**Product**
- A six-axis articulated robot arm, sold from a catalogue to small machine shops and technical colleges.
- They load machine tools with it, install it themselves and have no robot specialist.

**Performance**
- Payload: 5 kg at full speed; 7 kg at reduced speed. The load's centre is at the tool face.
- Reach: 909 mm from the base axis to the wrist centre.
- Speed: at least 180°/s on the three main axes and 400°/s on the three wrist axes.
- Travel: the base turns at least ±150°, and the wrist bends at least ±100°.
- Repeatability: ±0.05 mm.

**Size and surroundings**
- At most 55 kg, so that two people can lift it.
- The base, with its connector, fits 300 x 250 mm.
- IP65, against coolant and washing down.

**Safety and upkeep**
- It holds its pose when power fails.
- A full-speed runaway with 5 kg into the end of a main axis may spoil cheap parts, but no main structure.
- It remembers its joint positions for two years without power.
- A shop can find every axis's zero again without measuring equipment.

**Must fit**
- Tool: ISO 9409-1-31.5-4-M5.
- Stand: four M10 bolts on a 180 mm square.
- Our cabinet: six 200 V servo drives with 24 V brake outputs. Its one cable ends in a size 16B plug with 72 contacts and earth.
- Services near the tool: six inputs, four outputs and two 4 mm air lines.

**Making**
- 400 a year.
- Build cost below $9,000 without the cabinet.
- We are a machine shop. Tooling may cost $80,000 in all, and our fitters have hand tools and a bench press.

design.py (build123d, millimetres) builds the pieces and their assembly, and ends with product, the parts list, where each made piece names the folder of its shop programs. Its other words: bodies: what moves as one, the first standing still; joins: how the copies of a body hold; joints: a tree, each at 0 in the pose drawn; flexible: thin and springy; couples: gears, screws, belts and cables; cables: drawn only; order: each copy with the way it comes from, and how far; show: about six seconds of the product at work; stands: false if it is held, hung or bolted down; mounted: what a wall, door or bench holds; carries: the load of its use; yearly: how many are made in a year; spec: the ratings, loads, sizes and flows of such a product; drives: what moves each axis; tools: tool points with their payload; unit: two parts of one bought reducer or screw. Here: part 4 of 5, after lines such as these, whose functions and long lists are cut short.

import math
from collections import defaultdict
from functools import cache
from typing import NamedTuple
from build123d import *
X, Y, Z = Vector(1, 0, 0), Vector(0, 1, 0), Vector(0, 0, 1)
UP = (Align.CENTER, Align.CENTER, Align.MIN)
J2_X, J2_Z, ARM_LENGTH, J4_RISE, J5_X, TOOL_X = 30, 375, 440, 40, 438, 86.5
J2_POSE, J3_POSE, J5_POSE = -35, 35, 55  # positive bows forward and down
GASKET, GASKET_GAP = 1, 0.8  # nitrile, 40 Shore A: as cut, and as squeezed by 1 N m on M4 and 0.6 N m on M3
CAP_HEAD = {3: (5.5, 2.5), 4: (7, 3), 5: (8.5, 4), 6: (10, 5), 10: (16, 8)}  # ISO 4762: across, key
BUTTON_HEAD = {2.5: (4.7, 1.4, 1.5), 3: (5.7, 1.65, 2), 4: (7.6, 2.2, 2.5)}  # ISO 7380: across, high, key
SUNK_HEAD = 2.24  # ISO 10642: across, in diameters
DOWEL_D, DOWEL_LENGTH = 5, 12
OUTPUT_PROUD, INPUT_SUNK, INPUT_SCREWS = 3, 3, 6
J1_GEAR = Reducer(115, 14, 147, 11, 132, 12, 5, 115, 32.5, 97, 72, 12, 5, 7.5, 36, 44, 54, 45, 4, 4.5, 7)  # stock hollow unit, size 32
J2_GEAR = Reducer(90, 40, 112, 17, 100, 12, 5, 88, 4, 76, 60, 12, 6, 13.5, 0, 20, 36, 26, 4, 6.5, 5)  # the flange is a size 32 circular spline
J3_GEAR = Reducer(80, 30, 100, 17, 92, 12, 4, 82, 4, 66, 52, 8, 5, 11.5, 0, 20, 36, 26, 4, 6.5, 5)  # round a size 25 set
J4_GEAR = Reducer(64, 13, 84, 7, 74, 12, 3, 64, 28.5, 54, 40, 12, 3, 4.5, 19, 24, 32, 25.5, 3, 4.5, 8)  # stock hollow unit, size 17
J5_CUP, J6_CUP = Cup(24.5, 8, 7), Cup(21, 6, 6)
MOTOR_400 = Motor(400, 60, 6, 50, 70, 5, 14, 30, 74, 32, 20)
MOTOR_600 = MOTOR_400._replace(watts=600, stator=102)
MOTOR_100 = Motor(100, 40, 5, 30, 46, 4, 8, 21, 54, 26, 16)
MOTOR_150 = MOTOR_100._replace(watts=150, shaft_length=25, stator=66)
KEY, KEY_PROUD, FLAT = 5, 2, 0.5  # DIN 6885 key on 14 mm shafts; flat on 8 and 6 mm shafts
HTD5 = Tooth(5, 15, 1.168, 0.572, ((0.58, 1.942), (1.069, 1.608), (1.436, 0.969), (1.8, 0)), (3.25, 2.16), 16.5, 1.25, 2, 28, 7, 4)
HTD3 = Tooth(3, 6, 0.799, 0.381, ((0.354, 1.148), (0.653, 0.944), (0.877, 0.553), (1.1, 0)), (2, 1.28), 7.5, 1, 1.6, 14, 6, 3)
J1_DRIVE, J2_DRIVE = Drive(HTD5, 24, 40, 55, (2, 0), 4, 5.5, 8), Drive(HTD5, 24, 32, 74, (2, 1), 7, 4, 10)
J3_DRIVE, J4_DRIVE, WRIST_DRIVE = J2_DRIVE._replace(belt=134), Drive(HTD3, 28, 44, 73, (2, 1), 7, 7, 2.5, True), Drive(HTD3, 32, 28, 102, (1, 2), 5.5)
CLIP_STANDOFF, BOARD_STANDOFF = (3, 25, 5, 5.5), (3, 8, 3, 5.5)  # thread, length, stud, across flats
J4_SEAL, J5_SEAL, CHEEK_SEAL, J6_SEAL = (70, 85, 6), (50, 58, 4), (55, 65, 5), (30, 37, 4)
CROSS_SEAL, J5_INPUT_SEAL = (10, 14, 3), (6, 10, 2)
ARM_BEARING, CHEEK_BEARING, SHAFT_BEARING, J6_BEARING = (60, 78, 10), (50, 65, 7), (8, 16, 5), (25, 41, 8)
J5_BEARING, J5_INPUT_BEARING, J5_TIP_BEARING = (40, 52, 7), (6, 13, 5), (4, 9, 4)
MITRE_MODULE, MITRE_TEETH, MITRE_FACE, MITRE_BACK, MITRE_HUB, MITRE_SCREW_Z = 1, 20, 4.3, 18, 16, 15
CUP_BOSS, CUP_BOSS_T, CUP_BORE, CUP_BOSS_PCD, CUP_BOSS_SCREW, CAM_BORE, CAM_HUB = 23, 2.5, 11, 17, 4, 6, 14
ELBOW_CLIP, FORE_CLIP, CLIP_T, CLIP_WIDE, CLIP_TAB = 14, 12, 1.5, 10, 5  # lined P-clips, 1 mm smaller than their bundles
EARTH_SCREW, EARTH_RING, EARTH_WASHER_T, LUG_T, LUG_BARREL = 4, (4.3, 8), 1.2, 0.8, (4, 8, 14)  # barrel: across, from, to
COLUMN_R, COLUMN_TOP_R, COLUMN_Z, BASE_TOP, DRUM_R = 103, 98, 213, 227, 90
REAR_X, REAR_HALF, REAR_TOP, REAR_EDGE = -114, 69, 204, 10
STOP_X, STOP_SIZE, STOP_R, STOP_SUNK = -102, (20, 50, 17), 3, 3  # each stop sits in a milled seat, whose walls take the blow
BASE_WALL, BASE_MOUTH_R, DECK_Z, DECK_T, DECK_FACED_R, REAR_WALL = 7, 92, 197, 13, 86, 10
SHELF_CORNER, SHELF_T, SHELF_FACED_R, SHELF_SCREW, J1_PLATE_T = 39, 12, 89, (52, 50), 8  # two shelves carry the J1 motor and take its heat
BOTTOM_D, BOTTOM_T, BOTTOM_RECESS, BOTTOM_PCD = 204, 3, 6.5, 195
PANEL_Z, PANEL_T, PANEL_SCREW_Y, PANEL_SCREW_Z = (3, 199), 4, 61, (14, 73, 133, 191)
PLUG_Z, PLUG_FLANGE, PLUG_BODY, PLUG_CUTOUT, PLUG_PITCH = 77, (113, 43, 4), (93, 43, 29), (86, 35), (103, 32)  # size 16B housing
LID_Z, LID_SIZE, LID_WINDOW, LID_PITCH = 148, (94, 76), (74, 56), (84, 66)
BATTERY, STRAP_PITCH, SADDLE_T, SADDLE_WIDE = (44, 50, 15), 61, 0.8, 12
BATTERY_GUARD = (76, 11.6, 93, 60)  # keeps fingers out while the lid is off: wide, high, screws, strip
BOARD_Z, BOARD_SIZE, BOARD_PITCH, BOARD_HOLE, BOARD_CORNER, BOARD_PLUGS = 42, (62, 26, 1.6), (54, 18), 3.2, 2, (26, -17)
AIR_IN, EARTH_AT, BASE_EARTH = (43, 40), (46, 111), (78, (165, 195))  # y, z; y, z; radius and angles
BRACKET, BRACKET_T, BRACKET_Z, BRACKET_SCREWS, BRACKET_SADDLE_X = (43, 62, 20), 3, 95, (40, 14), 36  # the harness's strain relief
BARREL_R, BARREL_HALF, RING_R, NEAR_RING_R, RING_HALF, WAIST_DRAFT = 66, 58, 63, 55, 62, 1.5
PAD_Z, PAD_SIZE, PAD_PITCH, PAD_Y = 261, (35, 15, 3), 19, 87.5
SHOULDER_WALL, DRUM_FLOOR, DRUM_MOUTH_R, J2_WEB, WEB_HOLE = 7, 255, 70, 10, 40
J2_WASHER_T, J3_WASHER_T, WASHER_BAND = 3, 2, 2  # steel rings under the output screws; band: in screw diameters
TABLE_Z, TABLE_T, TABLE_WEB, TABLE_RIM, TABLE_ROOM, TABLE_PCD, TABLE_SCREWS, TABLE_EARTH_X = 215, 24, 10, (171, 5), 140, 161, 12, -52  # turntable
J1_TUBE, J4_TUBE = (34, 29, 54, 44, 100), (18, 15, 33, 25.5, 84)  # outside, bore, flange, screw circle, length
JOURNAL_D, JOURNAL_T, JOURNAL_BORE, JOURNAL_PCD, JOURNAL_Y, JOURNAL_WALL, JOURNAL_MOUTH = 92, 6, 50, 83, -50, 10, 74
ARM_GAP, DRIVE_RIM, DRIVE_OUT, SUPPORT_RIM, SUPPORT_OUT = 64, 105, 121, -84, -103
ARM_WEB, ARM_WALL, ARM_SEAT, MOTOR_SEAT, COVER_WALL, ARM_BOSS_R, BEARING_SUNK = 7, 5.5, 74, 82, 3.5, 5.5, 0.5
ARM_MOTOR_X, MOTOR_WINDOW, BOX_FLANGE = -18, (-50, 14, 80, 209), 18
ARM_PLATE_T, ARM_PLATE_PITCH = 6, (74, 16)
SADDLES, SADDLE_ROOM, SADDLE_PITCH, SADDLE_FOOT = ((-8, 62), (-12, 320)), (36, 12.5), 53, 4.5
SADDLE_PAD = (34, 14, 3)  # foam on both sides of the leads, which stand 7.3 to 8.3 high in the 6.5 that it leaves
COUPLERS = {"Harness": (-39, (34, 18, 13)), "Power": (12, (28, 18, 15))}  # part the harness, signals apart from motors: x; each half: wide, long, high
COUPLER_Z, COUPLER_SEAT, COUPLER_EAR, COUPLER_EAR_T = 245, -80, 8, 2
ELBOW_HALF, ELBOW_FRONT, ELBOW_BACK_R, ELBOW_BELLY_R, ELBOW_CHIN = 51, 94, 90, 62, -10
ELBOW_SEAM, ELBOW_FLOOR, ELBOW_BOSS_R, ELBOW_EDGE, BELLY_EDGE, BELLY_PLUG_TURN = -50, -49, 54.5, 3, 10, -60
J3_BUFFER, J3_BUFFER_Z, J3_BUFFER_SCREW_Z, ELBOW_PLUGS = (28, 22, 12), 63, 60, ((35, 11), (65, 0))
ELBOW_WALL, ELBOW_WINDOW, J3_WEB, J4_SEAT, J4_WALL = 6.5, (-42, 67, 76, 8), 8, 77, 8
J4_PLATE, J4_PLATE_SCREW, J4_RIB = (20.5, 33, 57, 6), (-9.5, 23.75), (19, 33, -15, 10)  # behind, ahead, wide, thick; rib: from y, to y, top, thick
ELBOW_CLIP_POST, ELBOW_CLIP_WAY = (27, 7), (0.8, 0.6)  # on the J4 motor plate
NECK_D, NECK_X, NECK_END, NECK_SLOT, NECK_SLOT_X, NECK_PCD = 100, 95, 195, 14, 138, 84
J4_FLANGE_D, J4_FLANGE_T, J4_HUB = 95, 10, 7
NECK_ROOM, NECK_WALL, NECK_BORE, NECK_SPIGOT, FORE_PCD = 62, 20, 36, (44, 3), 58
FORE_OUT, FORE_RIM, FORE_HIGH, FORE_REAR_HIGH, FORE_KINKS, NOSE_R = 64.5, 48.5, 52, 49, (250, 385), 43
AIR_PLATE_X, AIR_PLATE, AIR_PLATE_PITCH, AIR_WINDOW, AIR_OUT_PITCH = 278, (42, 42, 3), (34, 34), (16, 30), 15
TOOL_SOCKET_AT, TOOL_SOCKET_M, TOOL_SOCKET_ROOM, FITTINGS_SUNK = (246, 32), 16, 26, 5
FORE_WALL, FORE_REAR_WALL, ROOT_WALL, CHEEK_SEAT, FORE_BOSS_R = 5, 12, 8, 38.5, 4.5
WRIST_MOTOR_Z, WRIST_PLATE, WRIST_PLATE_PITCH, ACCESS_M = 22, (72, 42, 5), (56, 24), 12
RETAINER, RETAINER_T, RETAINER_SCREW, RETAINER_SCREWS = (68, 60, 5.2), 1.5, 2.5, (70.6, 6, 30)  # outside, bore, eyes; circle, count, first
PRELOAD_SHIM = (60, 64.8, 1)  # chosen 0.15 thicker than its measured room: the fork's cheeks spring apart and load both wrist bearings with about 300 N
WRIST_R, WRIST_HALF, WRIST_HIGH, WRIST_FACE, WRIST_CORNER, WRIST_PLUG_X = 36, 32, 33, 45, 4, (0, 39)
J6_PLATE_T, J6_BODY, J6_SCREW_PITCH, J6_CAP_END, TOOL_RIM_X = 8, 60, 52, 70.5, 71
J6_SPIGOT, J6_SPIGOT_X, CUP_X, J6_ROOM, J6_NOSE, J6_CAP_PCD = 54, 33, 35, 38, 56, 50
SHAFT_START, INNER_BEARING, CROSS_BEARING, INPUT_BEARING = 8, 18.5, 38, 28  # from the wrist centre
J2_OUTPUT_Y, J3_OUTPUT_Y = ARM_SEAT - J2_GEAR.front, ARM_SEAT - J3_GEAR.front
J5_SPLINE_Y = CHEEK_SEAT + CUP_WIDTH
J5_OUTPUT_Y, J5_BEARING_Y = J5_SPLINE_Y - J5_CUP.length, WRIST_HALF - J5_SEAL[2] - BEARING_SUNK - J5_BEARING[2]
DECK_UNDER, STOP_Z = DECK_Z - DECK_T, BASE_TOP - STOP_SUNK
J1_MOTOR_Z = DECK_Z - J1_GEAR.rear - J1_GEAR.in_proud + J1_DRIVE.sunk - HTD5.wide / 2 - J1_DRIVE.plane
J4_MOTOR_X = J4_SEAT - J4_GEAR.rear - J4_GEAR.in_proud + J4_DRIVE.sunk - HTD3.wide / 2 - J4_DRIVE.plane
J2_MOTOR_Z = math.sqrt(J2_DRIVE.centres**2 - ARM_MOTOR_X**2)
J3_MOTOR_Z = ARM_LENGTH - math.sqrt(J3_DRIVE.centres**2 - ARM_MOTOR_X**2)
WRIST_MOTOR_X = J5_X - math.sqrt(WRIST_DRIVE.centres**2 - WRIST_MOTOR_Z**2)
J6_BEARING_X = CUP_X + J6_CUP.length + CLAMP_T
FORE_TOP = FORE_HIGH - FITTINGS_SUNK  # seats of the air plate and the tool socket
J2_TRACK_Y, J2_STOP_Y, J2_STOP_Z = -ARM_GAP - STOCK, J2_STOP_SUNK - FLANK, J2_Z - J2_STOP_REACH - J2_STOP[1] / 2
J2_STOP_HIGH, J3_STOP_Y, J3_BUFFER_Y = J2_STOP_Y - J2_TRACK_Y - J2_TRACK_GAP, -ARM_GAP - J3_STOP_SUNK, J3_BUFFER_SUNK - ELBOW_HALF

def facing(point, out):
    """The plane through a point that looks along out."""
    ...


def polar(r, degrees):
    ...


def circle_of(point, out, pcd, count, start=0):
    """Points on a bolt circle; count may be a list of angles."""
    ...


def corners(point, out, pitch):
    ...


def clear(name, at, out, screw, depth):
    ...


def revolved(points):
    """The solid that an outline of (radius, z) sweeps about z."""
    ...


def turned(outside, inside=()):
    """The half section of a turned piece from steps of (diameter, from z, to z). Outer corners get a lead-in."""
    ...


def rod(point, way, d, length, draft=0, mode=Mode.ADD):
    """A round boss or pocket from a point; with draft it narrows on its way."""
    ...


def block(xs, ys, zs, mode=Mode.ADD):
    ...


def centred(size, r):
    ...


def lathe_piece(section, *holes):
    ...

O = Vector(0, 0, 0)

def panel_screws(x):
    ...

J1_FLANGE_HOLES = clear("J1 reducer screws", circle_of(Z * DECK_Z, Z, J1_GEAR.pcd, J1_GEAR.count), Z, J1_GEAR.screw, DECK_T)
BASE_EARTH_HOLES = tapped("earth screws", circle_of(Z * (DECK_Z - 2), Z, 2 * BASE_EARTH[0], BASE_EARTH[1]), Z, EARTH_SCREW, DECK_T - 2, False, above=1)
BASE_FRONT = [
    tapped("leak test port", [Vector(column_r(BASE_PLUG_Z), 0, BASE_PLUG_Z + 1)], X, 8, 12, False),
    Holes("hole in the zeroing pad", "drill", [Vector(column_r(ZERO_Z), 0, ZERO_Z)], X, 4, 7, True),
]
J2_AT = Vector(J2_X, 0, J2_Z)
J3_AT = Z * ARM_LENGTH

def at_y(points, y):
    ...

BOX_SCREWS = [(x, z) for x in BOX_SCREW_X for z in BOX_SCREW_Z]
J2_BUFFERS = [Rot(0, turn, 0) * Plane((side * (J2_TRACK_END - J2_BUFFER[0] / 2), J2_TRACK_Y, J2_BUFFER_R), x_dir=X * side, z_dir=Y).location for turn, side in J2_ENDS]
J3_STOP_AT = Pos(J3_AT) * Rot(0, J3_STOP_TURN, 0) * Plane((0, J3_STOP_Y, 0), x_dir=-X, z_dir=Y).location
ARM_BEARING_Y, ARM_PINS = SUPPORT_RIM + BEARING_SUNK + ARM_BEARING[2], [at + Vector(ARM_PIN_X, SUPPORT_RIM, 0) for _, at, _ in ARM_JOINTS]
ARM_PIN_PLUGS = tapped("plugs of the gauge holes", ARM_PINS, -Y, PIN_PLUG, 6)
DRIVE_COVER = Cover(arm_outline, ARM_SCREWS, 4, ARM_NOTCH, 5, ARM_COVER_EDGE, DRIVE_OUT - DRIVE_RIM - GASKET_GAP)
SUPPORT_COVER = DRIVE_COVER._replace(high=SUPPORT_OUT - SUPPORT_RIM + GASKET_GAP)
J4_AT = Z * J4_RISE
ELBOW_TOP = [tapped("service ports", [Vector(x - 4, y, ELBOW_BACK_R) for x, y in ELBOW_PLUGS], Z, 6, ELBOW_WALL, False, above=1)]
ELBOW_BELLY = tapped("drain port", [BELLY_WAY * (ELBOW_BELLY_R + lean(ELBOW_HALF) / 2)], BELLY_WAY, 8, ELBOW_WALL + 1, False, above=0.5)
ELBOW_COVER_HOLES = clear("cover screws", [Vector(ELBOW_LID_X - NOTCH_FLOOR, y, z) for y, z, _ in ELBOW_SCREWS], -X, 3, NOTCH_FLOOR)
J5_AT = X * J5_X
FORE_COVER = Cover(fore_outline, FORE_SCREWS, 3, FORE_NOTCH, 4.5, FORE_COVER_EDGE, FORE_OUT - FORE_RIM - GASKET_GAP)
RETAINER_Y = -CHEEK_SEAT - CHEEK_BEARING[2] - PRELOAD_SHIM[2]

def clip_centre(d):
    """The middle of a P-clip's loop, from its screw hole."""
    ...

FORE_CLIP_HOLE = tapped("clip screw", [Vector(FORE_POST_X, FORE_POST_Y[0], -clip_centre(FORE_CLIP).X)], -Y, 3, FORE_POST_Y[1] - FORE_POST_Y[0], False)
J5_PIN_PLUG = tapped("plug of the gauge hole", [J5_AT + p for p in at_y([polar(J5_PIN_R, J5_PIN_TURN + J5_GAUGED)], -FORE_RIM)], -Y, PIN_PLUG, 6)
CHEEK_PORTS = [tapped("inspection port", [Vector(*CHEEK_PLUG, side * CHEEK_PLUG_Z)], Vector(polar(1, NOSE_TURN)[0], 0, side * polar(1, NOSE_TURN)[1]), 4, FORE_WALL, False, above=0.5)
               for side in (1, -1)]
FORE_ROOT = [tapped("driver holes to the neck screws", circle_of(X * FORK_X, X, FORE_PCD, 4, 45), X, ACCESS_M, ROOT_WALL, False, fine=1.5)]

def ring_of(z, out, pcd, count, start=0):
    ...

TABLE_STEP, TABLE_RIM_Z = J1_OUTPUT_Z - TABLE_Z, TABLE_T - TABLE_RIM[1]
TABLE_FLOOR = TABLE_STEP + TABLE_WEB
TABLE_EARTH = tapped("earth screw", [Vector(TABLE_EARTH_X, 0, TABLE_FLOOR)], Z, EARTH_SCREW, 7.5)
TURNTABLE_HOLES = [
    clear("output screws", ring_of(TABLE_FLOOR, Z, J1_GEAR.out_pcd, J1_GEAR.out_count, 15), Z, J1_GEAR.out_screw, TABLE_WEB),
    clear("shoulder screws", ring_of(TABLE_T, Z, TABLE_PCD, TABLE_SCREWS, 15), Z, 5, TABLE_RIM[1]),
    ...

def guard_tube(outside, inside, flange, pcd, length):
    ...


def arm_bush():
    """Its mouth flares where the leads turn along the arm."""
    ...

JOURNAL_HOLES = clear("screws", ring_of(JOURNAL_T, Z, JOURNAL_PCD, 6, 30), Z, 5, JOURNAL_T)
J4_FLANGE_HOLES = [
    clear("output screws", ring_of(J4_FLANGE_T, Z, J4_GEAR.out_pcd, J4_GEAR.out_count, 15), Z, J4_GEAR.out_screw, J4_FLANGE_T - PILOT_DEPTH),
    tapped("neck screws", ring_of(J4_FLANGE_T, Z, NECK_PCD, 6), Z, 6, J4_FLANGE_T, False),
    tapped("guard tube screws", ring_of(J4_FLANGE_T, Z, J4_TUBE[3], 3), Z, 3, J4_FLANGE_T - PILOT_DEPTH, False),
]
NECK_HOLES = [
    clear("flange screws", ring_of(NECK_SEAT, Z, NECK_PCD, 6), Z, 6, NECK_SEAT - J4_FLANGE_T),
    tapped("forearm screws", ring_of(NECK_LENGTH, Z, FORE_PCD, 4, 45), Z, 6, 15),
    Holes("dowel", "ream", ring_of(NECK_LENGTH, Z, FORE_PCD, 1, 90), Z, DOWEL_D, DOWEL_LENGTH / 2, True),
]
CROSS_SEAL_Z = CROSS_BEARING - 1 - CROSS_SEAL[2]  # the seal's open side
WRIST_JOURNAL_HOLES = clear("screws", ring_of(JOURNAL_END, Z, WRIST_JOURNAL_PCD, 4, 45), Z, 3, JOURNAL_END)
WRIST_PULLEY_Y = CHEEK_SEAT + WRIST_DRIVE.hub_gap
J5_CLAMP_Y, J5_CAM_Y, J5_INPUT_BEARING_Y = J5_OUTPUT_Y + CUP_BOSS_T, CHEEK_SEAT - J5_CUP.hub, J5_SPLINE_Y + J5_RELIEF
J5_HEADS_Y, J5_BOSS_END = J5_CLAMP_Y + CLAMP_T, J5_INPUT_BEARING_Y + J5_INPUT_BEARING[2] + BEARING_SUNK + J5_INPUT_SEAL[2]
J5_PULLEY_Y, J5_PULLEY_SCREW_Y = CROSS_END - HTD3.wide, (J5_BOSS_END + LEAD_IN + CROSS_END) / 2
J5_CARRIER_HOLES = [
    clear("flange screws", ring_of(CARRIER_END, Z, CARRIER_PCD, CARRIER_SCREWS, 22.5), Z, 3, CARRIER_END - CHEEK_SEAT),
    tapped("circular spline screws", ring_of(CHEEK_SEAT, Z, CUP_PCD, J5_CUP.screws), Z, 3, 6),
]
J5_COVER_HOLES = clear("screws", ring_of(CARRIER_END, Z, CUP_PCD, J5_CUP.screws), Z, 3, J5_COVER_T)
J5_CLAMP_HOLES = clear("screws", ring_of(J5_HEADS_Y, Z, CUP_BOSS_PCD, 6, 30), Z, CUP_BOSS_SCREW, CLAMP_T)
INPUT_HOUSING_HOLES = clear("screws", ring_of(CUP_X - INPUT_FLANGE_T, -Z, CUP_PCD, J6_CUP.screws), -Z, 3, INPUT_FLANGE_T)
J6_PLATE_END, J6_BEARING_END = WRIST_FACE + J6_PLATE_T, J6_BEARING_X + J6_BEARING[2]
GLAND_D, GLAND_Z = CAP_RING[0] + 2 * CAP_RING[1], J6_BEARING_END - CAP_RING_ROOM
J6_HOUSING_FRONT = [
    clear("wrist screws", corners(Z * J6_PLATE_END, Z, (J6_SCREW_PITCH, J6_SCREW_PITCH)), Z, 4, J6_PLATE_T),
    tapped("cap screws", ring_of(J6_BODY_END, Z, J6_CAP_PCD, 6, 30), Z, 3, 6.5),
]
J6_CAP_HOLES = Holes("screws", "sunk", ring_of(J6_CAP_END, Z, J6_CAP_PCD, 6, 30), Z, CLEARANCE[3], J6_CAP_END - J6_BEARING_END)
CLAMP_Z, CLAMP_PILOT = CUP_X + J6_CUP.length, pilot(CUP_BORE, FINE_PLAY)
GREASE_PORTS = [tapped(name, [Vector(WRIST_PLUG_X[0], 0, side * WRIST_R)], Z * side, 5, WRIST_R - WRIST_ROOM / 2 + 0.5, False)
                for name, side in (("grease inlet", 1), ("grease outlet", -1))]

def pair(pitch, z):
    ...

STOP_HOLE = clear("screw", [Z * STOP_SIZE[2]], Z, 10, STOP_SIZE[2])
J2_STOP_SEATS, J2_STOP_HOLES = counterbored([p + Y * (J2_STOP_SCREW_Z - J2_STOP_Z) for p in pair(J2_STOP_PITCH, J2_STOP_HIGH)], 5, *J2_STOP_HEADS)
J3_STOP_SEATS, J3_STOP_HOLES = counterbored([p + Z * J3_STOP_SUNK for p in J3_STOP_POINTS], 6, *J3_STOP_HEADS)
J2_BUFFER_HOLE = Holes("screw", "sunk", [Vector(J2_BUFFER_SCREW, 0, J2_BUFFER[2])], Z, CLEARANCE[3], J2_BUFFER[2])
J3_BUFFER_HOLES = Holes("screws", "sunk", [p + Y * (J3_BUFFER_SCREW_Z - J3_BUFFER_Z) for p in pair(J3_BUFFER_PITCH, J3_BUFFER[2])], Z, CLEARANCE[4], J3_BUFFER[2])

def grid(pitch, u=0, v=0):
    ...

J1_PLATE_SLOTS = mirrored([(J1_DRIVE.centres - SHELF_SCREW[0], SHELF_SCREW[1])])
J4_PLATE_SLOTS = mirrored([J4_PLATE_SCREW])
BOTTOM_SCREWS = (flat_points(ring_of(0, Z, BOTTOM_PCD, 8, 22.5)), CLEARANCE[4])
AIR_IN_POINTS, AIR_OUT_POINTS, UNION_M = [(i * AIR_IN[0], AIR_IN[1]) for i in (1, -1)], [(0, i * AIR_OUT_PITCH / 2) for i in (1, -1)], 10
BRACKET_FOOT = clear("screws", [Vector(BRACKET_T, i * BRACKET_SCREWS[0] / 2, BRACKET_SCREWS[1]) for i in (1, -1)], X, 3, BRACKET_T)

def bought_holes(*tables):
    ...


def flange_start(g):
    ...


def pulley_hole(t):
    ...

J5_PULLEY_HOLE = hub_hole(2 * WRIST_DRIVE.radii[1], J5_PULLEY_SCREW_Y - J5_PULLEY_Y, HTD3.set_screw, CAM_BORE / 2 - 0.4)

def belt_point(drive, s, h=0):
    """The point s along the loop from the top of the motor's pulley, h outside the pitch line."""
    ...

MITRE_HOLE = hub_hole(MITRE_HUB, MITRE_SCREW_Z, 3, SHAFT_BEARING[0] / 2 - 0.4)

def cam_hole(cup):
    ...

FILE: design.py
def hex_socket(top, key, deep):
    with BuildSketch(Plane.XY.offset(top)) as socket:
        RegularPolygon(key / 2, 6, major_radius=False)
    extrude(socket.sketch, -deep, mode=Mode.SUBTRACT)


@cache
def make_screw(standard, d, length):
    r, point = d / 2, 0.12 * d
    shank = [(0, -length), (r - point, -length), (r, point - length)]
    if standard == "ISO4762":
        across, key = CAP_HEAD[d]
        head, top = [(r, 0), (across / 2, 0), (across / 2, 0.9 * d), (across / 2 - 0.08 * d, d)], d
    elif standard == "ISO7380":
        across, top, key = BUTTON_HEAD[d]
        head = [(r, 0), (across / 2, 0), (across / 2, 0.15 * top), (0.42 * across, 0.55 * top), (0.24 * across, top)]
    elif standard == "ISO10642":
        head, top, key = [(r, r - SUNK_HEAD * r), (SUNK_HEAD * r, 0)], 0, BUTTON_HEAD[d][2]
    else:
        head, top, key = [(r, 0)], 0, d / 2
    with BuildPart() as screw:
        add(revolved([*shank, *head, (0, top)]))
        hex_socket(top, key, min(0.4 * d if standard != "ISO4762" else 0.55 * d, length / 2))
    return screw.part


@cache
def make_dowel():
    return lathe_piece(turned([(DOWEL_D, 0, DOWEL_LENGTH)]))


@cache
def make_standoff(size):
    d, length, stud, across = size
    with BuildPart() as post:
        with BuildSketch():
            RegularPolygon(across / 2, 6, major_radius=False)
        extrude(amount=length)
        rod(O, -Z, d, stud)
        rod(Z * length, -Z, d, min(2.4 * d, length - 2), mode=Mode.SUBTRACT)
    return post.part


PLUG_INSERT = (PLUG_CUTOUT[0] - 2, PLUG_CUTOUT[1] - 2, 12)


@cache
def make_main_connector():
    """Bulkhead housing with its insert; z = 0 lies on the plate."""
    with BuildPart() as connector:
        extrude(centred(PLUG_FLANGE, 5), PLUG_FLANGE[2])
        extrude(centred(PLUG_BODY, 6), PLUG_BODY[2])
        fillet(connector.faces().sort_by(Axis.Z)[-1].edges(), 2)
        extrude(Pos(0, 0, PLUG_BODY[2]) * centred(PLUG_INSERT, 3), -12, mode=Mode.SUBTRACT)
        extrude(centred(PLUG_INSERT, 2), -PLUG_INSERT[2])
        with Locations(Z * (PLUG_BODY[2] - 12)):
            with GridLocations(6, 4.6, 12, 6):
                Cylinder(0.8, 9, align=UP)
        for side in (1, -1):  # pegs for the plug's lever
            rod((side * PLUG_BODY[0] / 2, 0, 15), X * side, 7, 5)
        bought_holes(clear("screws", corners(Z * PLUG_FLANGE[2], Z, PLUG_PITCH), Z, 4, PLUG_FLANGE[2]))
    return connector.part


UNION = (13, 4, 10, 4.1)  # head across, head high, thread long, bore
TOOL_SOCKET = (20, 3, 12, 9, 10)  # hexagon, its height, nose, height, thread long


@cache
def make_air_union():
    across, high, long, way = UNION
    with BuildPart() as union:
        with BuildSketch():
            RegularPolygon(across / 2, 6)
        extrude(amount=high - 1.5)
        rod(Z * -long, Z, UNION_M, long + high)
        Hole(way / 2)
    return union.part


@cache
def make_tool_socket():
    across, high, nose, top, long = TOOL_SOCKET
    with BuildPart() as socket:
        with BuildSketch():
            RegularPolygon(across / 2, 6)
        extrude(amount=high)
        rod(O, Z, nose + 2, top)
        rod(O, -Z, TOOL_SOCKET_M, long)
        rod(Z * top, -Z, nose, 6, mode=Mode.SUBTRACT)
        rod(Z * high, Z, 8, 5)
    return socket.part


@cache
def make_clip(d):
    centre = clip_centre(d)
    with BuildPart() as clip:
        with BuildSketch(Plane.XZ):
            with Locations((-CLIP_TAB, 0)):
                Rectangle(CLIP_TAB + centre.X, 2 * CLIP_T, align=(Align.MIN, Align.MIN))
            with Locations((centre.X, centre.Z)):
                Circle(d / 2 + CLIP_T)
                Circle(d / 2, mode=Mode.SUBTRACT)
        extrude(amount=CLIP_WIDE / 2, both=True)
        bought_holes(clear("screw", [Z * 2 * CLIP_T], Z, 3, 2 * CLIP_T))
    return clip.part


def coupler_holes(name):
    return clear("screws", pair(COUPLERS[name][1][0] + COUPLER_EAR, COUPLER_EAR_T), Z, 3, COUPLER_EAR_T)


@cache
def make_coupler_socket(name):
    """The leads enter from -y, and the plug from +y."""
    wide, long, high = COUPLERS[name][1]
    with BuildPart() as socket:
        extrude(centred((wide, long), 1), high)
        extrude(centred((wide + 2 * COUPLER_EAR, long / 2), 2), COUPLER_EAR_T)
        block((2 - wide / 2, wide / 2 - 2), (0, long / 2), (1.5, high - 1.5), Mode.SUBTRACT)
        bought_holes(coupler_holes(name))
    return socket.part


@cache
def make_coupler_plug(name):
    wide, long, high = COUPLERS[name][1]
    with BuildPart() as plug:
        extrude(Pos(0, long) * centred((wide, long), 1), high)
        block((2 - wide / 2, wide / 2 - 2), (0, long / 2), (1.5, high - 1.5))
    return plug.part


@cache
def make_earth_washer():
    inside, outside = EARTH_RING
    with BuildPart() as washer:
        Cylinder(outside / 2, EARTH_WASHER_T, align=UP)
        Hole(inside / 2)
        with PolarLocations(outside / 2, 12):
            Box(1.6, 0.5, EARTH_WASHER_T, align=UP, mode=Mode.SUBTRACT)
    return washer.part


@cache
def make_ring_lug():
    (inside, outside), (across, start, end) = EARTH_RING, LUG_BARREL
    with BuildPart() as lug:
        Cylinder(outside / 2, LUG_T, align=UP)
        block((0, start + 1), (-across / 2, across / 2), (0, LUG_T))
        Hole(inside / 2)
        rod((start, 0, across / 2 + 0.2), X, across, end - start)
    return lug.part


@cache
def make_battery():
    with BuildPart() as pack:
        Box(*BATTERY, align=UP)
        fillet(pack.edges().filter_by(Axis.Y), 5)
    return pack.part


# ================================================================ where each copy stands, and the order of assembly
FLOOR = Location()
ARM = Pos(J2_AT) * Rot(0, J2_POSE, 0)
ELBOW = ARM * Pos(J3_AT) * Rot(0, J3_POSE, 0)
FORE = ELBOW * Pos(J4_AT)
WRIST = FORE * Pos(J5_AT) * Rot(0, J5_POSE, 0)
SCREW_NAMES = {"ISO4762": "Cap screw", "ISO7380": "Button screw", "ISO10642": "Countersunk screw", "ISO4026": "Set screw"}
CAP, BUTTON, SUNK, GRUB = SCREW_NAMES
PLACES, FASTENERS, BODIES, JOINS, COUPLES, DRIVE_PARTS = defaultdict(list), {}, defaultdict(list), [], [], {}


def at(point, out, x_dir=None):
    return (Plane(point, x_dir=x_dir, z_dir=out) if x_dir else facing(point, out)).location


def spot(frame, point=O):
    return (frame * Pos(point)).position


def way(frame, direction=Z):
    return spot(frame, direction) - frame.position


def rounded(vector, digits=3):
    return [round(v, digits) + 0 for v in vector]


def clocked(place, point):
    """The same place, turned about its z until its x looks toward a point."""
    axis, toward = way(place), point - place.position
    return at(place.position, axis, toward - axis * toward.dot(axis))


def stand(piece, body, *places):
    """Sets copies of a piece on a body and gives their names."""
    names = [f"{piece}-{len(PLACES[piece]) + k + 1}" for k in range(len(places))]
    PLACES[piece] += places
    BODIES[body] += names
    return names


def put(names, direction=None, travel=0):
    return {"put": names, "from": rounded(direction, 5), "travel": travel} if direction else {"put": names}


def aside(name, steps, direction, travel):
    """Built on the bench, then put in as one."""
    return [{"group": name, "steps": steps}, put([f"@{name}"], direction, travel)]


def screws(standard, d, length, body, frame, points, out, travel=60):
    piece = f"{SCREW_NAMES[standard]} M{d}x{length}"
    FASTENERS[piece] = (standard, d, length)
    return put(stand(piece, body, *[frame * at(p, out) for p in points]), way(frame, out), travel)


def screws_in(holes, standard, length, body, frame, travel=60):
    """Screws whose heads bear where these holes start."""
    return screws(standard, holes.screw, length, body, frame, holes.at, holes.out, travel)


def plugs(holes, length, body, frame):
    return screws(GRUB, holes.d, length, body, frame, [p - holes.out * 0.5 for p in holes.at], holes.out, 30)


def set_screw(hole, body, frame, shaft_r, length):
    return screws(GRUB, hole.d, length, body, frame, [Vector(shaft_r + length, 0, hole.at[0].Z)], X, 12)


def pressed(piece, body, place, into, direction, travel=60):
    names = stand(piece, body, place)
    JOINS.append([names[0], into, "press"])
    return put(names, direction, travel)


def bearing(name, place, inner_body, outer_body, ring, seat_copy, direction, travel=60):
    """ring: the one that is pressed on its seat."""
    rings = {side: stand(f"{name} {side} ring", body, place)[0] for side, body in (("inner", inner_body), ("outer", outer_body))}
    JOINS.append([rings[ring], seat_copy, "press"])
    return put(list(rings.values()), direction, travel)


def gasket(piece, body, place, side):
    """place: on the face that carries it, which looks along z times side. It is squeezed from both faces."""
    low = (side * GASKET_GAP - GASKET) / 2
    return put(stand(piece, body, place * Pos(0, 0, low)), way(place) * side, 60)


def reducer(axis, place, housing_body, output_place, output_body, input_place):
    return (stand(f"{axis} reducer housing", housing_body, place) + stand(f"{axis} reducer output", output_body, output_place)
            + stand(f"{axis} reducer input", f"{axis} input", input_place))


def flange_screws(g, length, body, place, z, out):
    return screws(CAP, g.screw, length, body, place, ring_of(z, Z, g.pcd, g.count, flange_start(g)), out)


def earth_terminal(body, place, length, travel):
    """One conductor a screw, on a bare face and without thread locker. place: on that face, with x toward the wire."""
    lug = place * Pos(0, 0, EARTH_WASHER_T)
    return [put(stand("Earth washer", body, place), way(place), travel), put(stand("Ring lug", body, lug), way(place), travel),
            screws(CAP, EARTH_SCREW, length, body, lug, [Z * LUG_T], Z, travel)]


def belt_frame(seat, centre):
    """On the motor's flange, with x toward the driven pulley."""
    return clocked(seat, centre)


def belt_teeth(drive):
    return [belt_point(drive, (k + 0.5) * drive.tooth.pitch) for k in range(drive.belt)]


def driven_mark(drive, seat, centre):
    """A belt tooth on the driven pulley, for clocking its grooves."""
    return spot(belt_frame(seat, centre), Vector(*max(belt_teeth(drive))))


def pulley_name(t, teeth):
    return f"Pulley {t.pitch}M {teeth}"


def hub_pulley(t, teeth, body, seat, hub_out=False):
    shaft_r = MOTOR_400.shaft / 2 + KEY_PROUD if t is HTD5 else MOTOR_100.shaft / 2 - FLAT
    place = seat * Pos(0, 0, t.hub + t.wide) * Rot(180, 0, 0) if hub_out else seat
    return [put(stand(pulley_name(t, teeth), body, place), way(seat), 35), set_screw(pulley_hole(t), body, place, shaft_r, t.set_screw)]


def ring_pulley(drive, g, body, input_place):
    place, length = input_place * Pos(0, 0, drive.sunk - g.back - g.in_proud) * Rot(180, 0, 0), math.floor(drive.web + g.in_depth - 0.5)
    return [put(stand(pulley_name(drive.tooth, drive.second), body, place), way(place), 180),
            screws(CAP, g.in_screw, length, body, place, ring_of(drive.sunk + drive.web, Z, g.in_pcd, INPUT_SCREWS), Z, 180)]

def motor_drive(axis, m, drive, body, seat, centre, plate_name, plate_t, from_side, travel, plate_turn=0):
    """Motor, plate and pulley are built on the bench and put in, then the belt; a force gauge pulls the plate out while its screws are tightened."""
    frame, t, rotor_body = belt_frame(seat, centre), drive.tooth, f"{axis} motor"
    rotor = clocked(seat, spot(frame, Vector(*min(belt_teeth(drive)))))
    parts = [name for part in ("stator", "brake", "encoder") for name in stand(f"Motor {m.watts} W {part}", body, seat)] + stand(f"Motor {m.watts} W rotor", rotor_body, rotor)
    driven = [name for name in BODIES[f"{axis} input" if axis != "J6" else "J6 cross shaft"] if name.startswith("Pulley")]
    pulley = hub_pulley(t, drive.first, rotor_body, rotor * Pos(0, 0, drive.hub_gap), drive.hub_out)
    plate_on = [put(stand(plate_name, body, seat * Rot(0, 0, plate_turn)), way(seat), 40),
                screws(CAP, m.screw, 2 * ((m.flange_t + plate_t) // 2), body, seat, ring_of(-m.flange_t, Z, m.pcd, 4, 45), -Z, 160)]
    steps = [put(parts), *(pulley + plate_on if t is HTD5 else plate_on + pulley)]
    belt = stand(f"{axis} belt" if drive is not WRIST_DRIVE else "Wrist belt", body, frame * Pos(0, 0, drive.plane))
    COUPLES.append({"follows": rotor_body, "drive": f"{axis} input" if axis != "J6" else "J6 cross shaft", "between": [pulley[0]["put"][0], driven[0]], "belt": belt[0]})
    DRIVE_PARTS[axis] = [parts[0], parts[-1]]
    # The belt is endless
    return [*aside(f"{axis} motor set", steps, way(seat) * from_side, travel), {"put": belt, "in_place": "wound"}]


def padded_saddle(body, place):
    """The pads for the face under a saddle and for its roof, then the saddle."""
    roof = stand("Saddle pad", body, place * Pos(0, 0, SADDLE_ROOM[1] - SADDLE_PAD[2]))
    floor, strip = stand("Saddle pad", body, place), stand("Harness saddle", body, place)
    JOINS.extend([[roof[0], strip[0], "glue"], [floor[0], "Harness bracket-1" if body == "base" else "Support arm-1", "glue"]])
    return [put(floor, way(place), 20), *aside(f"lined {strip[0]}", [put(strip), put(roof, -way(place), 20)], way(place), 20)]


def clip(piece, body, place):
    return [put(stand(piece, body, place), way(place), 100), screws(CAP, 3, 8, body, place, [Z * 2 * CLIP_T], Z, 100)]


def side_lid(name, cover, gasket_name, length, body, frame, rim):
    side = cover.out.Y
    place = frame * Pos(0, rim + side * GASKET_GAP, 0)
    return [gasket(gasket_name, body, frame * Pos(0, rim, 0) * Plane.XZ.location, -side), put(stand(name, body, place), way(frame, cover.out), 60),
            screws_in(cover.holes, CAP, length, body, place, 40)]


# the motors' flanges
J1_MOTOR = at((J1_DRIVE.centres, 0, J1_MOTOR_Z), Z, -X)
J2_MOTOR, J3_MOTOR = [ARM * at((ARM_MOTOR_X, MOTOR_SEAT, z), Y) for z in (J2_MOTOR_Z, J3_MOTOR_Z)]
J4_MOTOR = FORE * at((J4_MOTOR_X, 0, -J4_DRIVE.centres), X, Z)
J5_MOTOR, J6_MOTOR = [FORE * at((WRIST_MOTOR_X, side * CHEEK_SEAT, side * WRIST_MOTOR_Z), Y * side, -X) for side in (1, -1)]
PANEL_IN = REAR_X - GASKET_GAP
PANEL_OUT = PANEL_IN - PANEL_T
AIR_PLATE_AT = FORE * Pos(AIR_PLATE_X, 0, FORE_TOP + GASKET_GAP)
PANEL_EARTH_AT, TABLE_EARTH_AT = at((PANEL_IN, *EARTH_AT), X, -Z), Pos(0, 0, TABLE_Z) * Pos(TABLE_EARTH.at[0]) * Rot(0, 0, 90)
BASE_EARTH_AT = [at((p.X, p.Y, DECK_UNDER), -Z, Z.cross(p) * -p.Y) for p in BASE_EARTH_HOLES.at]
COUPLER_ON = {name: ARM * at((x, COUPLER_SEAT, COUPLER_Z), -Y) for name, (x, _) in COUPLERS.items()}
BRACKET_AT = Pos(PANEL_IN, 0, BRACKET_Z)
ELBOW_CLIP_AT = J4_MOTOR * at((*ELBOW_CLIP_POST, -CLIP_STANDOFF[1]), -Z, Vector(ELBOW_CLIP_WAY))
FORE_CLIP_AT = FORE * at(FORE_CLIP_HOLE.at[0], -Y, Z)


def build_j1():
    gear, table, tube = Pos(0, 0, DECK_Z + J1_GEAR.flange_t), Pos(0, 0, TABLE_Z), Pos(0, 0, TABLE_Z + TABLE_FLOOR)
    input_place, stop, under = clocked(gear, driven_mark(J1_DRIVE, J1_MOTOR, O)), Pos(STOP_X, 0, STOP_Z), Pos(0, 0, BOTTOM_RECESS - GASKET_GAP - BOTTOM_T)
    start = [put(stand("Base", "base", FLOOR)), pressed("J1 seal", "base", at(Z * BASE_TOP, -Z), "Base-1", Z)]
    unit = [
        put(reducer("J1", gear, "base", gear * Rot(0, 0, 15), "shoulder", input_place)),
        put(stand("J1 nut ring", "base", gear), Z, 30),
        put(stand("Turntable", "shoulder", table), Z, 60),
        screws_in(TURNTABLE_HOLES[0], CAP, 16, "shoulder", table),
        put(stand("J1 guard tube", "shoulder", tube), Z, 120),
        screws_in(guard_tube(*J1_TUBE)[1], CAP, 8, "shoulder", tube),
        *earth_terminal("shoulder", TABLE_EARTH_AT, 8, 30),
        pressed("Dowel", "shoulder", Pos(TABLE_PCD / 2, 0, TABLE_Z + TABLE_RIM_Z), "Turntable-1", Z),
        put(stand("Shoulder", "shoulder", FLOOR), Z, 60),
        screws(CAP, 5, 16, "shoulder", table, ring_of(TABLE_RIM_Z, Z, TABLE_PCD, TABLE_SCREWS, 15), -Z),
        *ring_pulley(J1_DRIVE, J1_GEAR, "J1 input", input_place),
    ]
    return start + [
        *aside("J1 unit", unit, Z, 110),
        screws(CAP, J1_GEAR.screw, 30, "base", FLOOR, [p - Z * DECK_T for p in J1_FLANGE_HOLES.at], -Z, 220),
        *[step for place in BASE_EARTH_AT for step in earth_terminal("base", place, 10, 200)],
        *motor_drive("J1", MOTOR_400, J1_DRIVE, "base", J1_MOTOR, O, "J1 motor plate", J1_PLATE_T, -1, 200),
        screws(CAP, 6, 20, "base", J1_MOTOR, [Vector(p) for p in J1_PLATE_SLOTS], -Z, 180),
        gasket("Bottom gasket", "base", Pos(0, 0, BOTTOM_RECESS), -1),
        put(stand("Bottom plate", "base", under), -Z, 30),
        screws(BUTTON, 4, 10, "base", under, [Vector(p) for p in BOTTOM_SCREWS[0]], -Z, 30),
        put(stand("J1 stop", "base", stop), -X, 40),
        screws_in(STOP_HOLE, CAP, 35, "base", stop),
        plugs(BASE_FRONT[0], 8, "base", FLOOR),
    ]


def build_shoulder_fittings():
    steps = []
    for side in (1, -1):
        pad = at((0, side * PAD_Y, PAD_Z), Y * side)
        steps += [put(stand("Drum pad", "shoulder", pad), Y * side, 30), screws(BUTTON, 4, 8, "shoulder", pad, pair(PAD_PITCH, PAD_SIZE[2]), Z, 30)]
    place = at((J2_X, J2_STOP_Y, J2_STOP_Z), -Y)
    return steps + [put(stand("J2 stop", "shoulder", place), -Y, 50), screws_in(J2_STOP_HOLES, CAP, 20, "shoulder", place)]


def build_rear_panel():
    def outside(y, z, x=PANEL_OUT):
        return at((x, y, z), -X)

    lid, board_x = outside(0, LID_Z, PANEL_OUT - GASKET_GAP), PANEL_IN + BOARD_STANDOFF[1]
    inside_lid, board = lid * Rot(180, 0, 0), at((board_x, 0, BOARD_Z), X)
    relief, guard = BRACKET_AT * at(X * BRACKET_SADDLE_X, -Z, Y), at((PANEL_IN, 0, LID_Z), X)
    panel = [
        put(stand("Connector plate", "base", at((PANEL_OUT, 0, 0), X))),
        put(stand("Main connector", "base", outside(0, PLUG_Z)), -X, 40),
        screws(CAP, 4, 8, "base", outside(0, PLUG_Z), corners(Z * PLUG_FLANGE[2], Z, PLUG_PITCH), Z),
        put(stand("Air union", "base", *[outside(*p) for p in AIR_IN_POINTS]), -X, 40),
        *earth_terminal("base", PANEL_EARTH_AT, 6, 30),
        put(stand("Standoff M3x8", "base", *[at((PANEL_IN, *p), X) for p in grid(BOARD_PITCH, 0, BOARD_Z)]), X, 30),
        put(stand("Backup board", "base", board), X, 30),
        screws(BUTTON, 3, 6, "base", board, corners(Z * BOARD_SIZE[2], Z, BOARD_PITCH), Z, 30),
        put(stand("Battery guard", "base", guard), X, 30), screws(BUTTON, 3, 4, "base", guard, pair(BATTERY_GUARD[2], SADDLE_T), Z, 30),
        put(stand("Harness bracket", "base", BRACKET_AT), X, 30), screws_in(BRACKET_FOOT, CAP, 6, "base", BRACKET_AT),
        *padded_saddle("base", relief), screws(BUTTON, 3, 4, "base", relief, pair(SADDLE_PITCH, SADDLE_T), Z, 30),
    ]
    battery = [
        put(stand("Battery lid", "base", lid)), put(stand("Battery", "base", inside_lid), X, 30), put(stand("Battery strap", "base", inside_lid), X, 30),
        screws(BUTTON, 3, 4, "base", inside_lid, pair(STRAP_PITCH, SADDLE_T), Z, 30),
    ]
    JOINS.append(["Battery strap-1", "Battery-1", "clamp"])
    return [
        gasket("Rear gasket", "base", at((REAR_X, 0, 0), X), -1), *aside("rear panel", panel, -X, 60),
        screws(BUTTON, 4, 10, "base", FLOOR, panel_screws(PANEL_OUT), -X, 40),
        gasket("Lid gasket", "base", outside(0, LID_Z), 1), *aside("battery and lid", battery, -X, 50),
        screws(BUTTON, 3, 8, "base", lid, corners(Z * PANEL_T, Z, LID_PITCH), Z, 40),
    ]


def output_screws(axis, g, body, link, heads, washer_t, length):
    ring = link * at(heads, -Y)
    return [put(stand(f"{axis} washer ring", body, ring), -Y, 160), screws(CAP, g.out_screw, length, body, ring, ring_of(washer_t, Z, g.out_pcd, g.out_count), Z, 160)]


def build_arm():
    """J2 and J3 share their journals, support bearings, pulleys and motor plates. The support arm finds its place on the two journals before it is bolted."""
    joints = [  # axis, gear, drive, motor, its flange, the link that carries the output, its frame, the joint in it, the joint in the arm
        ("J2", J2_GEAR, J2_DRIVE, MOTOR_600, J2_MOTOR, "shoulder", FLOOR, J2_AT, O), ("J3", J3_GEAR, J3_DRIVE, MOTOR_400, J3_MOTOR, "elbow", ELBOW, O, J3_AT)]
    stop, buffer = ARM * J3_STOP_AT, ELBOW * at((0, J3_BUFFER_Y, J3_BUFFER_Z), -Y)
    drive_side, journals, bushes, motors = [put(stand("Drive arm", "upper arm", ARM))], [], [], []
    support = [put(stand("Support arm", "upper arm", ARM)), plugs(ARM_PIN_PLUGS, 4, "upper arm", ARM),
               put(stand("J3 stop", "upper arm", stop), Y, 30), screws_in(J3_STOP_HOLES, CAP, 12, "upper arm", stop, 30)]
    for place in J2_BUFFERS:
        support += [put(stand("J2 buffer", "upper arm", ARM * place), Y, 150), screws_in(J2_BUFFER_HOLE, SUNK, 16, "upper arm", ARM * place, 150)]
    for k, (axis, g, drive, m, seat, body, link, centre, in_arm) in enumerate(joints):
        gear, journal, bush = ARM * at(in_arm + Y * ARM_SEAT, -Y), link * at(centre + Y * JOURNAL_Y, -Y), ARM * at(in_arm + Y * SUPPORT_RIM, -Y)
        input_place = clocked(gear, driven_mark(drive, seat, gear.position))
        drive_side += [put(reducer(axis, gear, "upper arm", link * at(centre + Y * ARM_SEAT, -Y), body, input_place), Y, 100),
                       flange_screws(g, 25, "upper arm", gear, -g.flange_t, -Z)]
        journals += [put(stand("Arm journal", body, journal), -Y, 50), screws_in(JOURNAL_HOLES, CAP, 16, body, journal)]
        support += [pressed("Journal seal", "upper arm", ARM * at(in_arm - Y * ARM_GAP, -Y), "Support arm-1", -Y),
                    bearing("Arm bearing", ARM * at(in_arm + Y * ARM_BEARING_Y, -Y), body, "upper arm", "outer", "Support arm-1", -Y)]
        bushes += [put(stand("Arm guard bush", "upper arm", bush), -Y, 50), screws_in(arm_bush()[1], BUTTON, 8, "upper arm", bush)]
        motors += ring_pulley(drive, g, f"{axis} input", input_place)
        motor = motor_drive(axis, m, drive, "upper arm", seat, gear.position, "Arm motor plate", ARM_PLATE_T, 1, 200, 180 * k)
        motors += [*motor, screws(CAP, 4, 14, "upper arm", seat, corners(Z * ARM_PLATE_T, Z, ARM_PLATE_PITCH), Z)]
    elbow = [put(stand("Elbow", "elbow", ELBOW)), pressed("J3 seal", "elbow", ELBOW * at(Y * RING_HALF, -Y), "Elbow-1", Y),
             plugs(ELBOW_TOP[0], 5, "elbow", ELBOW), plugs(ELBOW_BELLY, 8, "elbow", ELBOW),
             put(stand("J3 buffer", "elbow", buffer), -Y, 30), screws_in(J3_BUFFER_HOLES, SUNK, 20, "elbow", buffer, 30)]
    return [
        pressed("J2 seal", "shoulder", at(J2_AT + Y * RING_HALF, -Y), "Shoulder-1", Y),
        *aside("drive side", drive_side, Y, 90), *output_screws("J2", J2_GEAR, "shoulder", FLOOR, J2_AT + Y * (J2_OUTPUT_Y - J2_WEB), J2_WASHER_T, 25),
        *aside("elbow shell", elbow, -Y, 60), *output_screws("J3", J3_GEAR, "elbow", ELBOW, Y * (J3_OUTPUT_Y - J3_WEB), J3_WASHER_T, 20),
        *journals, *aside("support side", support, -Y, 180), screws(CAP, 6, 30, "upper arm", ARM, at_y(BOX_SCREWS, MOTOR_SEAT), Y),
        *bushes, *motors,
    ]


def build_j4():
    ahead, gear, flange = way(FORE, X), FORE * at(X * (J4_SEAT + J4_GEAR.flange_t), X, -Z), FORE * at(X * NECK_X, X)
    input_place, tube = clocked(gear, driven_mark(J4_DRIVE, J4_MOTOR, gear.position)), flange * Pos(0, 0, J4_FLANGE_T)
    unit = [put(reducer("J4", gear, "elbow", gear * Rot(0, 0, 15), "forearm", input_place)), *ring_pulley(J4_DRIVE, J4_GEAR, "J4 input", input_place)]
    motor = motor_drive("J4", MOTOR_150, J4_DRIVE, "elbow", J4_MOTOR, gear.position, "J4 motor plate", J4_PLATE[3], -1, 140)
    return [
        *aside("J4 unit", unit, ahead, 100), flange_screws(J4_GEAR, 14, "elbow", gear, 0, Z),
        *motor, screws(CAP, 4, 14, "elbow", J4_MOTOR, [Vector(p) for p in J4_PLATE_SLOTS], -Z, 130),
        put(stand("Standoff M3x25", "elbow", J4_MOTOR * at(ELBOW_CLIP_POST, -Z)), -ahead, 130),
        pressed("J4 seal", "elbow", FORE * at(X * ELBOW_FRONT, -X), "Elbow-1", ahead),
        put(stand("J4 flange", "forearm", flange), ahead, 40), screws_in(J4_FLANGE_HOLES[0], CAP, 12, "forearm", flange),
        put(stand("J4 guard tube", "forearm", tube), ahead, 110), screws_in(guard_tube(*J4_TUBE)[1], CAP, 8, "forearm", tube),
        put(stand("Neck", "forearm", flange), ahead, 40), screws_in(NECK_HOLES[0], CAP, 40, "forearm", flange, 120),
        pressed("Dowel", "forearm", FORE * at((NECK_END - DOWEL_LENGTH / 2, 0, FORE_PCD / 2), X), "Neck-1", ahead),
        put(stand("Forearm", "forearm", FORE), ahead, 40),
        screws(CAP, 6, 25, "forearm", FORE, circle_of(X * (NECK_END + FORE_REAR_WALL), X, FORE_PCD, 4, 45), X, 320),
        put(stand("Screw plug", "forearm", *[FORE * at(p, X) for p in FORE_ROOT[0].at]), ahead, 140),
        *[plugs(port, 4, "forearm", FORE) for port in CHEEK_PORTS],
    ]


def wave_generator(axis, cup, place, shaft_copy):
    body = f"{axis} input"
    return [pressed(f"{axis} wave generator", body, place, shaft_copy, way(place), 35), set_screw(cam_hole(cup), body, place, CAM_BORE / 2 - FLAT, 4)]


def build_j5():
    """The wrist body goes into the fork first; its gear is built into it through the far cheek.

    While the carrier is pressed in, a three-pin anvil reaches through the near cheek and the wrist body and backs the J5 bearing's inner ring, so that
    no force passes the balls. The wrist journal's flange then shuts the anvil's ways."""
    fixed, turning, cup = FORE * at(J5_AT, Y), WRIST * at(O, Y), Pos(0, 0, J5_SPLINE_Y + CUP_X) * Rot(180, 0, 0)
    spindle = clocked(fixed, driven_mark(WRIST_DRIVE, J5_MOTOR, spot(FORE, J5_AT + Y * CHEEK_SEAT)))
    pulley = spindle * Pos(0, 0, J5_PULLEY_Y)
    body = [put(stand("Wrist body", "wrist", WRIST)), bearing("J5 bearing", turning * Pos(0, 0, J5_BEARING_Y), "forearm", "wrist", "outer", "Wrist body-1", Y),
            pressed("J5 seal", "wrist", WRIST * at(Y * WRIST_HALF, -Y), "Wrist body-1", Y), *[plugs(port, 4, "wrist", WRIST) for port in GREASE_PORTS]]
    shaft_set = [
        put(stand("J5 input shaft", "J5 input", spindle)), *wave_generator("J5", J5_CUP, spindle * cup, "J5 input shaft-1"),
        bearing("J5 tip bearing", spindle * Pos(0, 0, J5_HEADS_Y - J5_TIP_BEARING[2]), "J5 input", "wrist", "inner", "J5 input shaft-1", -Y, 20),
        bearing("J5 input bearing", spindle * Pos(0, 0, J5_INPUT_BEARING_Y), "J5 input", "forearm", "inner", "J5 input shaft-1", Y, 25)]
    return [
        *aside("wrist shell", body, way(FORE, X), 110),
        put(stand("J5 carrier", "forearm", fixed), Y, 50), screws_in(J5_CARRIER_HOLES[0], CAP, 14, "forearm", fixed),
        put(stand("J5 flexspline", "wrist", turning * Rot(0, 0, 30) * cup), Y, 50), put(stand("J5 clamp ring", "wrist", turning), Y, 50),
        screws_in(J5_CLAMP_HOLES, CAP, 12, "wrist", turning), put(stand("J5 circular spline", "forearm", fixed * cup), Y, 30),
        *aside("J5 input set", shaft_set, Y, 50), put(stand("J5 cover", "forearm", fixed), Y, 30), screws_in(J5_COVER_HOLES, CAP, 14, "forearm", fixed),
        pressed("J5 input seal", "forearm", fixed * at(Z * J5_BOSS_END, -Z), "J5 cover-1", Y, 20),
        put(stand("Pulley 3M 28 recessed", "J5 input", pulley), Y, 25), set_screw(J5_PULLEY_HOLE, "J5 input", pulley, CAM_BORE / 2 - FLAT, 6),
    ]

def build_wrist():
    ahead, centre, journal, j6 = way(WRIST, X), spot(FORE, J5_AT + Y * CHEEK_SEAT), WRIST * at(-Y * WRIST_HALF, -Y), WRIST * at(O, X)
    cross, retainer_at = clocked(WRIST * at(O, -Y), driven_mark(WRIST_DRIVE, J6_MOTOR, centre)), FORE * at(J5_AT + Y * RETAINER_Y, -Y)
    gap = math.degrees(math.atan2(way(cross, X).dot(way(WRIST, Z)), way(cross, X).dot(ahead))) + 180 / MITRE_TEETH  # a gap faces each tooth
    spindle = WRIST * at(O, X, Vector(0, -polar(1, gap)[0], polar(1, gap)[1]))

    def geared_shaft(piece, turning, place, outer_z):
        copy, out = stand(piece, turning, place), way(place)
        return [put(copy, out, 70), bearing("Shaft bearing", place * Pos(0, 0, outer_z), turning, "wrist", "inner", copy[0], out, 40),
                bearing("Shaft bearing", place * Pos(0, 0, INNER_BEARING), turning, "wrist", "inner", copy[0], -out, 30), put(stand("Shim", turning, place), -out, 25),
                pressed("Mitre gear", turning, place, copy[0], -out, 25), set_screw(MITRE_HOLE, turning, place, SHAFT_BEARING[0] / 2 - FLAT, 4)]

    cartridge = [put(stand("Wrist journal", "wrist", journal)), pressed("Cross shaft seal", "wrist", WRIST * at(-Y * (CROSS_SEAL_Z + CROSS_SEAL[2]), Y), "Wrist journal-1", -Y, 25),
                 *geared_shaft("Cross shaft", "J6 cross shaft", cross, CROSS_BEARING), *hub_pulley(HTD3, WRIST_DRIVE.second, "J6 cross shaft", cross * Pos(0, 0, WRIST_PULLEY_Y))]
    j6_input = [put(stand("J6 input housing", "wrist", j6)), *geared_shaft("J6 input shaft", "J6 input", spindle, INPUT_BEARING),
                *wave_generator("J6", J6_CUP, spindle, "J6 input shaft-1")]
    rings = stand("J6 bearing inner ring", "flange", j6 * Pos(0, 0, J6_BEARING_X)) + stand("J6 bearing outer ring", "wrist", j6 * Pos(0, 0, J6_BEARING_X))
    j6_unit = [
        put(stand("J6 housing", "wrist", j6)), put(rings, ahead, 25), put(stand("J6 cap ring", "wrist", j6 * Pos(0, 0, (GLAND_Z + J6_BEARING_END) / 2)), ahead, 20),
        put(stand("J6 cap", "wrist", j6), ahead, 20), screws_in(J6_CAP_HOLES, SUNK, 10, "wrist", j6, 25),
        pressed("J6 seal", "wrist", j6 * at(Z * J6_CAP_END, -Z), "J6 cap-1", ahead, 20), put(stand("Tool flange", "flange", j6), ahead, 25),
        put(stand("Clamp disc", "flange", j6), -ahead, 45), put(stand("J6 flexspline", "flange", j6), -ahead, 45),
        screws(CAP, CUP_BOSS_SCREW, 10, "flange", j6, ring_of(CLAMP_Z - CUP_BOSS_T, Z, CUP_BOSS_PCD, 6), -Z, 50),
        put(stand("J6 circular spline", "wrist", j6), -ahead, 20), put(["@J6 input set"], -ahead, 35), screws_in(INPUT_HOUSING_HOLES, CAP, 16, "wrist", j6, 50),
    ]
    JOINS.extend([[rings[0], "Tool flange-1", "press"], ["J5 bearing inner ring-1", "J5 carrier-1", "press"], ["Cheek bearing outer ring-1", "Forearm-1", "press"]])
    steps = [
        *aside("cross shaft cartridge", cartridge, -Y, 70), screws_in(WRIST_JOURNAL_HOLES, CAP, 20, "wrist", journal),
        pressed("Cheek seal", "forearm", FORE * at(J5_AT - Y * (CHEEK_SEAT - CHEEK_SEAL[2]), -Y), "Forearm-1", -Y),
        bearing("Cheek bearing", FORE * at(J5_AT - Y * CHEEK_SEAT, -Y), "wrist", "forearm", "inner", "Wrist journal-1", -Y),
        put(stand("Preload shim", "forearm", retainer_at * Pos(0, 0, -PRELOAD_SHIM[2])), -Y, 30), put(stand("Bearing retainer", "forearm", retainer_at), -Y, 30),
        screws(BUTTON, RETAINER_SCREW, 8, "forearm", retainer_at, ring_of(RETAINER_T, Z, *RETAINER_SCREWS), Z), plugs(J5_PIN_PLUG, 4, "forearm", FORE),
        {"group": "J6 input set", "steps": j6_input}, *aside("J6 unit", j6_unit, ahead, 70), screws_in(J6_HOUSING_FRONT[0], CAP, 16, "wrist", j6),
    ]
    for axis, seat in (("J5", J5_MOTOR), ("J6", J6_MOTOR)):
        motor = motor_drive(axis, MOTOR_100, WRIST_DRIVE, "forearm", seat, centre, "Wrist motor plate", WRIST_PLATE[2], 1, 130)
        steps += [*motor, screws(CAP, 3, 10, "forearm", seat, corners(Z * WRIST_PLATE[2], Z, WRIST_PLATE_PITCH), Z)]
    return steps


def build_covers():
    above, lid = way(FORE), AIR_PLATE_AT
    saddles = [ARM * at((x, SUPPORT_RIM, z), -Y) for x, z in SADDLES]
    return [
        put(stand("Tool socket", "forearm", FORE * Pos(*TOOL_SOCKET_AT, FORE_TOP)), above, 30),
        gasket("Air gasket", "forearm", lid * Pos(0, 0, -GASKET_GAP), 1), put(stand("Air plate", "forearm", lid), above, 30),
        screws(BUTTON, 3, 8, "forearm", lid, corners(Z * AIR_PLATE[2], Z, AIR_PLATE_PITCH), Z, 30),
        put(stand("Air union", "forearm", *[lid * Pos(*p, AIR_PLATE[2]) for p in AIR_OUT_POINTS]), above, 30),
        *[step for name, place in COUPLER_ON.items() for step in (
            put(stand(f"{name} socket", "upper arm", place) + stand(f"{name} plug", "upper arm", place), -Y, 30), screws_in(coupler_holes(name), CAP, 8, "upper arm", place, 30))],
        *[step for place in saddles for step in (*padded_saddle("upper arm", place), screws(CAP, 3, 6, "upper arm", place, pair(SADDLE_PITCH, SADDLE_T), Z, 30))],
        *clip("Elbow clip", "elbow", ELBOW_CLIP_AT), *clip("Forearm clip", "forearm", FORE_CLIP_AT),
        *side_lid("Drive cover", DRIVE_COVER, "Arm gasket", 16, "upper arm", ARM, DRIVE_RIM),
        *side_lid("Support cover", SUPPORT_COVER, "Arm gasket", 16, "upper arm", ARM, SUPPORT_RIM),
        *[step for turn in (0, 180) for step in side_lid("Forearm cover", FORE_COVER, "Forearm gasket", 14, "forearm", FORE * Rot(turn, 0, 0), FORE_RIM)],
        gasket("Elbow gasket", "elbow", ELBOW * at(X * ELBOW_SEAM, X), -1), put(stand("Elbow cover", "elbow", ELBOW), -way(ELBOW, X), 60),
        screws_in(ELBOW_COVER_HOLES, CAP, 14, "elbow", ELBOW),
    ]


# The harness is drawn in after the wrist motors, before the rear panel, the saddles and the clips; cables have no step of their own
ORDER = build_j1() + build_shoulder_fittings() + build_arm() + build_j4() + build_j5() + build_wrist() + build_rear_panel() + build_covers()

# ================================================================ harness: clamped in base, upper arm, elbow and forearm, it twists on the joints' axes between
# A lead is a loose bundle of fine-stranded ETFE cores, 0.8 to 1.5 across, in a thin braid without a jacket, greased and clamped with each joint at
# mid travel. Its crimped contacts are drawn through the tubes in a sleeve and then click into their plug. The harness parts in the upper arm:
# the J4 belt passes over those two plugs, and the J1 belt over the main connector's insert
LEADS = [  # name, diameter, colour; those that go furthest come first
    ("air 1", 4, "blue"), ("air 2", 4, "blue"), ("tool", 4, "grey"), ("J6 encoder", 4, "green"), ("J5 encoder", 4, "green"), ("J6 power", 4.5, "orange"), ("J5 power", 4.5, "orange"),
    ("J4 encoder", 4, "green"), ("J4 power", 4.5, "orange"), ("J3 encoder", 4, "green"), ("J2 encoder", 4, "green"), ("J3 power", 5, "orange"), ("J2 power", 5, "orange"),
    ("J1 encoder", 4, "green"), ("J1 power", 5, "orange")]
J1_LANES = [polar(3.1, a) for a in (180, 60, 300)] + [polar(9, 18 + 36 * k) for k in range(10)]
EARTH_LANE = 1.5 - J1_TUBE[1] / 2
J4_LANES = [(0, 0)] + [polar(4.7, 60 * k) for k in range(6)]
CLIP_LANES = [(0, 0)] + [polar(5, 45 * k) for k in range(8)]
LANE_PITCH, LAYERS = 2.4, (4.6, 7.9)  # under the saddles the leads nest in two layers, so high above the seat
ARM_LANES, UPPER_LEADS = (4, 5, 0, 2, 1, 6, 7, 3, 8, 10, 9, 12, 11), 9  # signals to the rear, then the air tubes, then the motors
LOOP_R, LOOP_Z = 23, 66  # the slack in the base, which lets the rear panel come off
MOTORS = {"J1": (MOTOR_400, J1_MOTOR, "base"), "J2": (MOTOR_600, J2_MOTOR, "upper arm"), "J3": (MOTOR_400, J3_MOTOR, "upper arm"),
          "J4": (MOTOR_150, J4_MOTOR, "elbow"), "J5": (MOTOR_100, J5_MOTOR, "forearm"), "J6": (MOTOR_100, J6_MOTOR, "forearm")}
INSERT_X, BOARD_X = PANEL_OUT + PLUG_INSERT[2], PANEL_IN + BOARD_STANDOFF[1] + BOARD_SIZE[2]


def via(body, frame, point, direction):
    return [body, rounded(spot(frame, Vector(point)), 2), rounded(way(frame, Vector(direction).normalized()))]


def lane(k, count):
    """Across and above the seat, in a holder that is centred on the first so many lanes."""
    return LANE_PITCH * (ARM_LANES[k] - (count - 1) / 2), LAYERS[ARM_LANES[k] % 2]
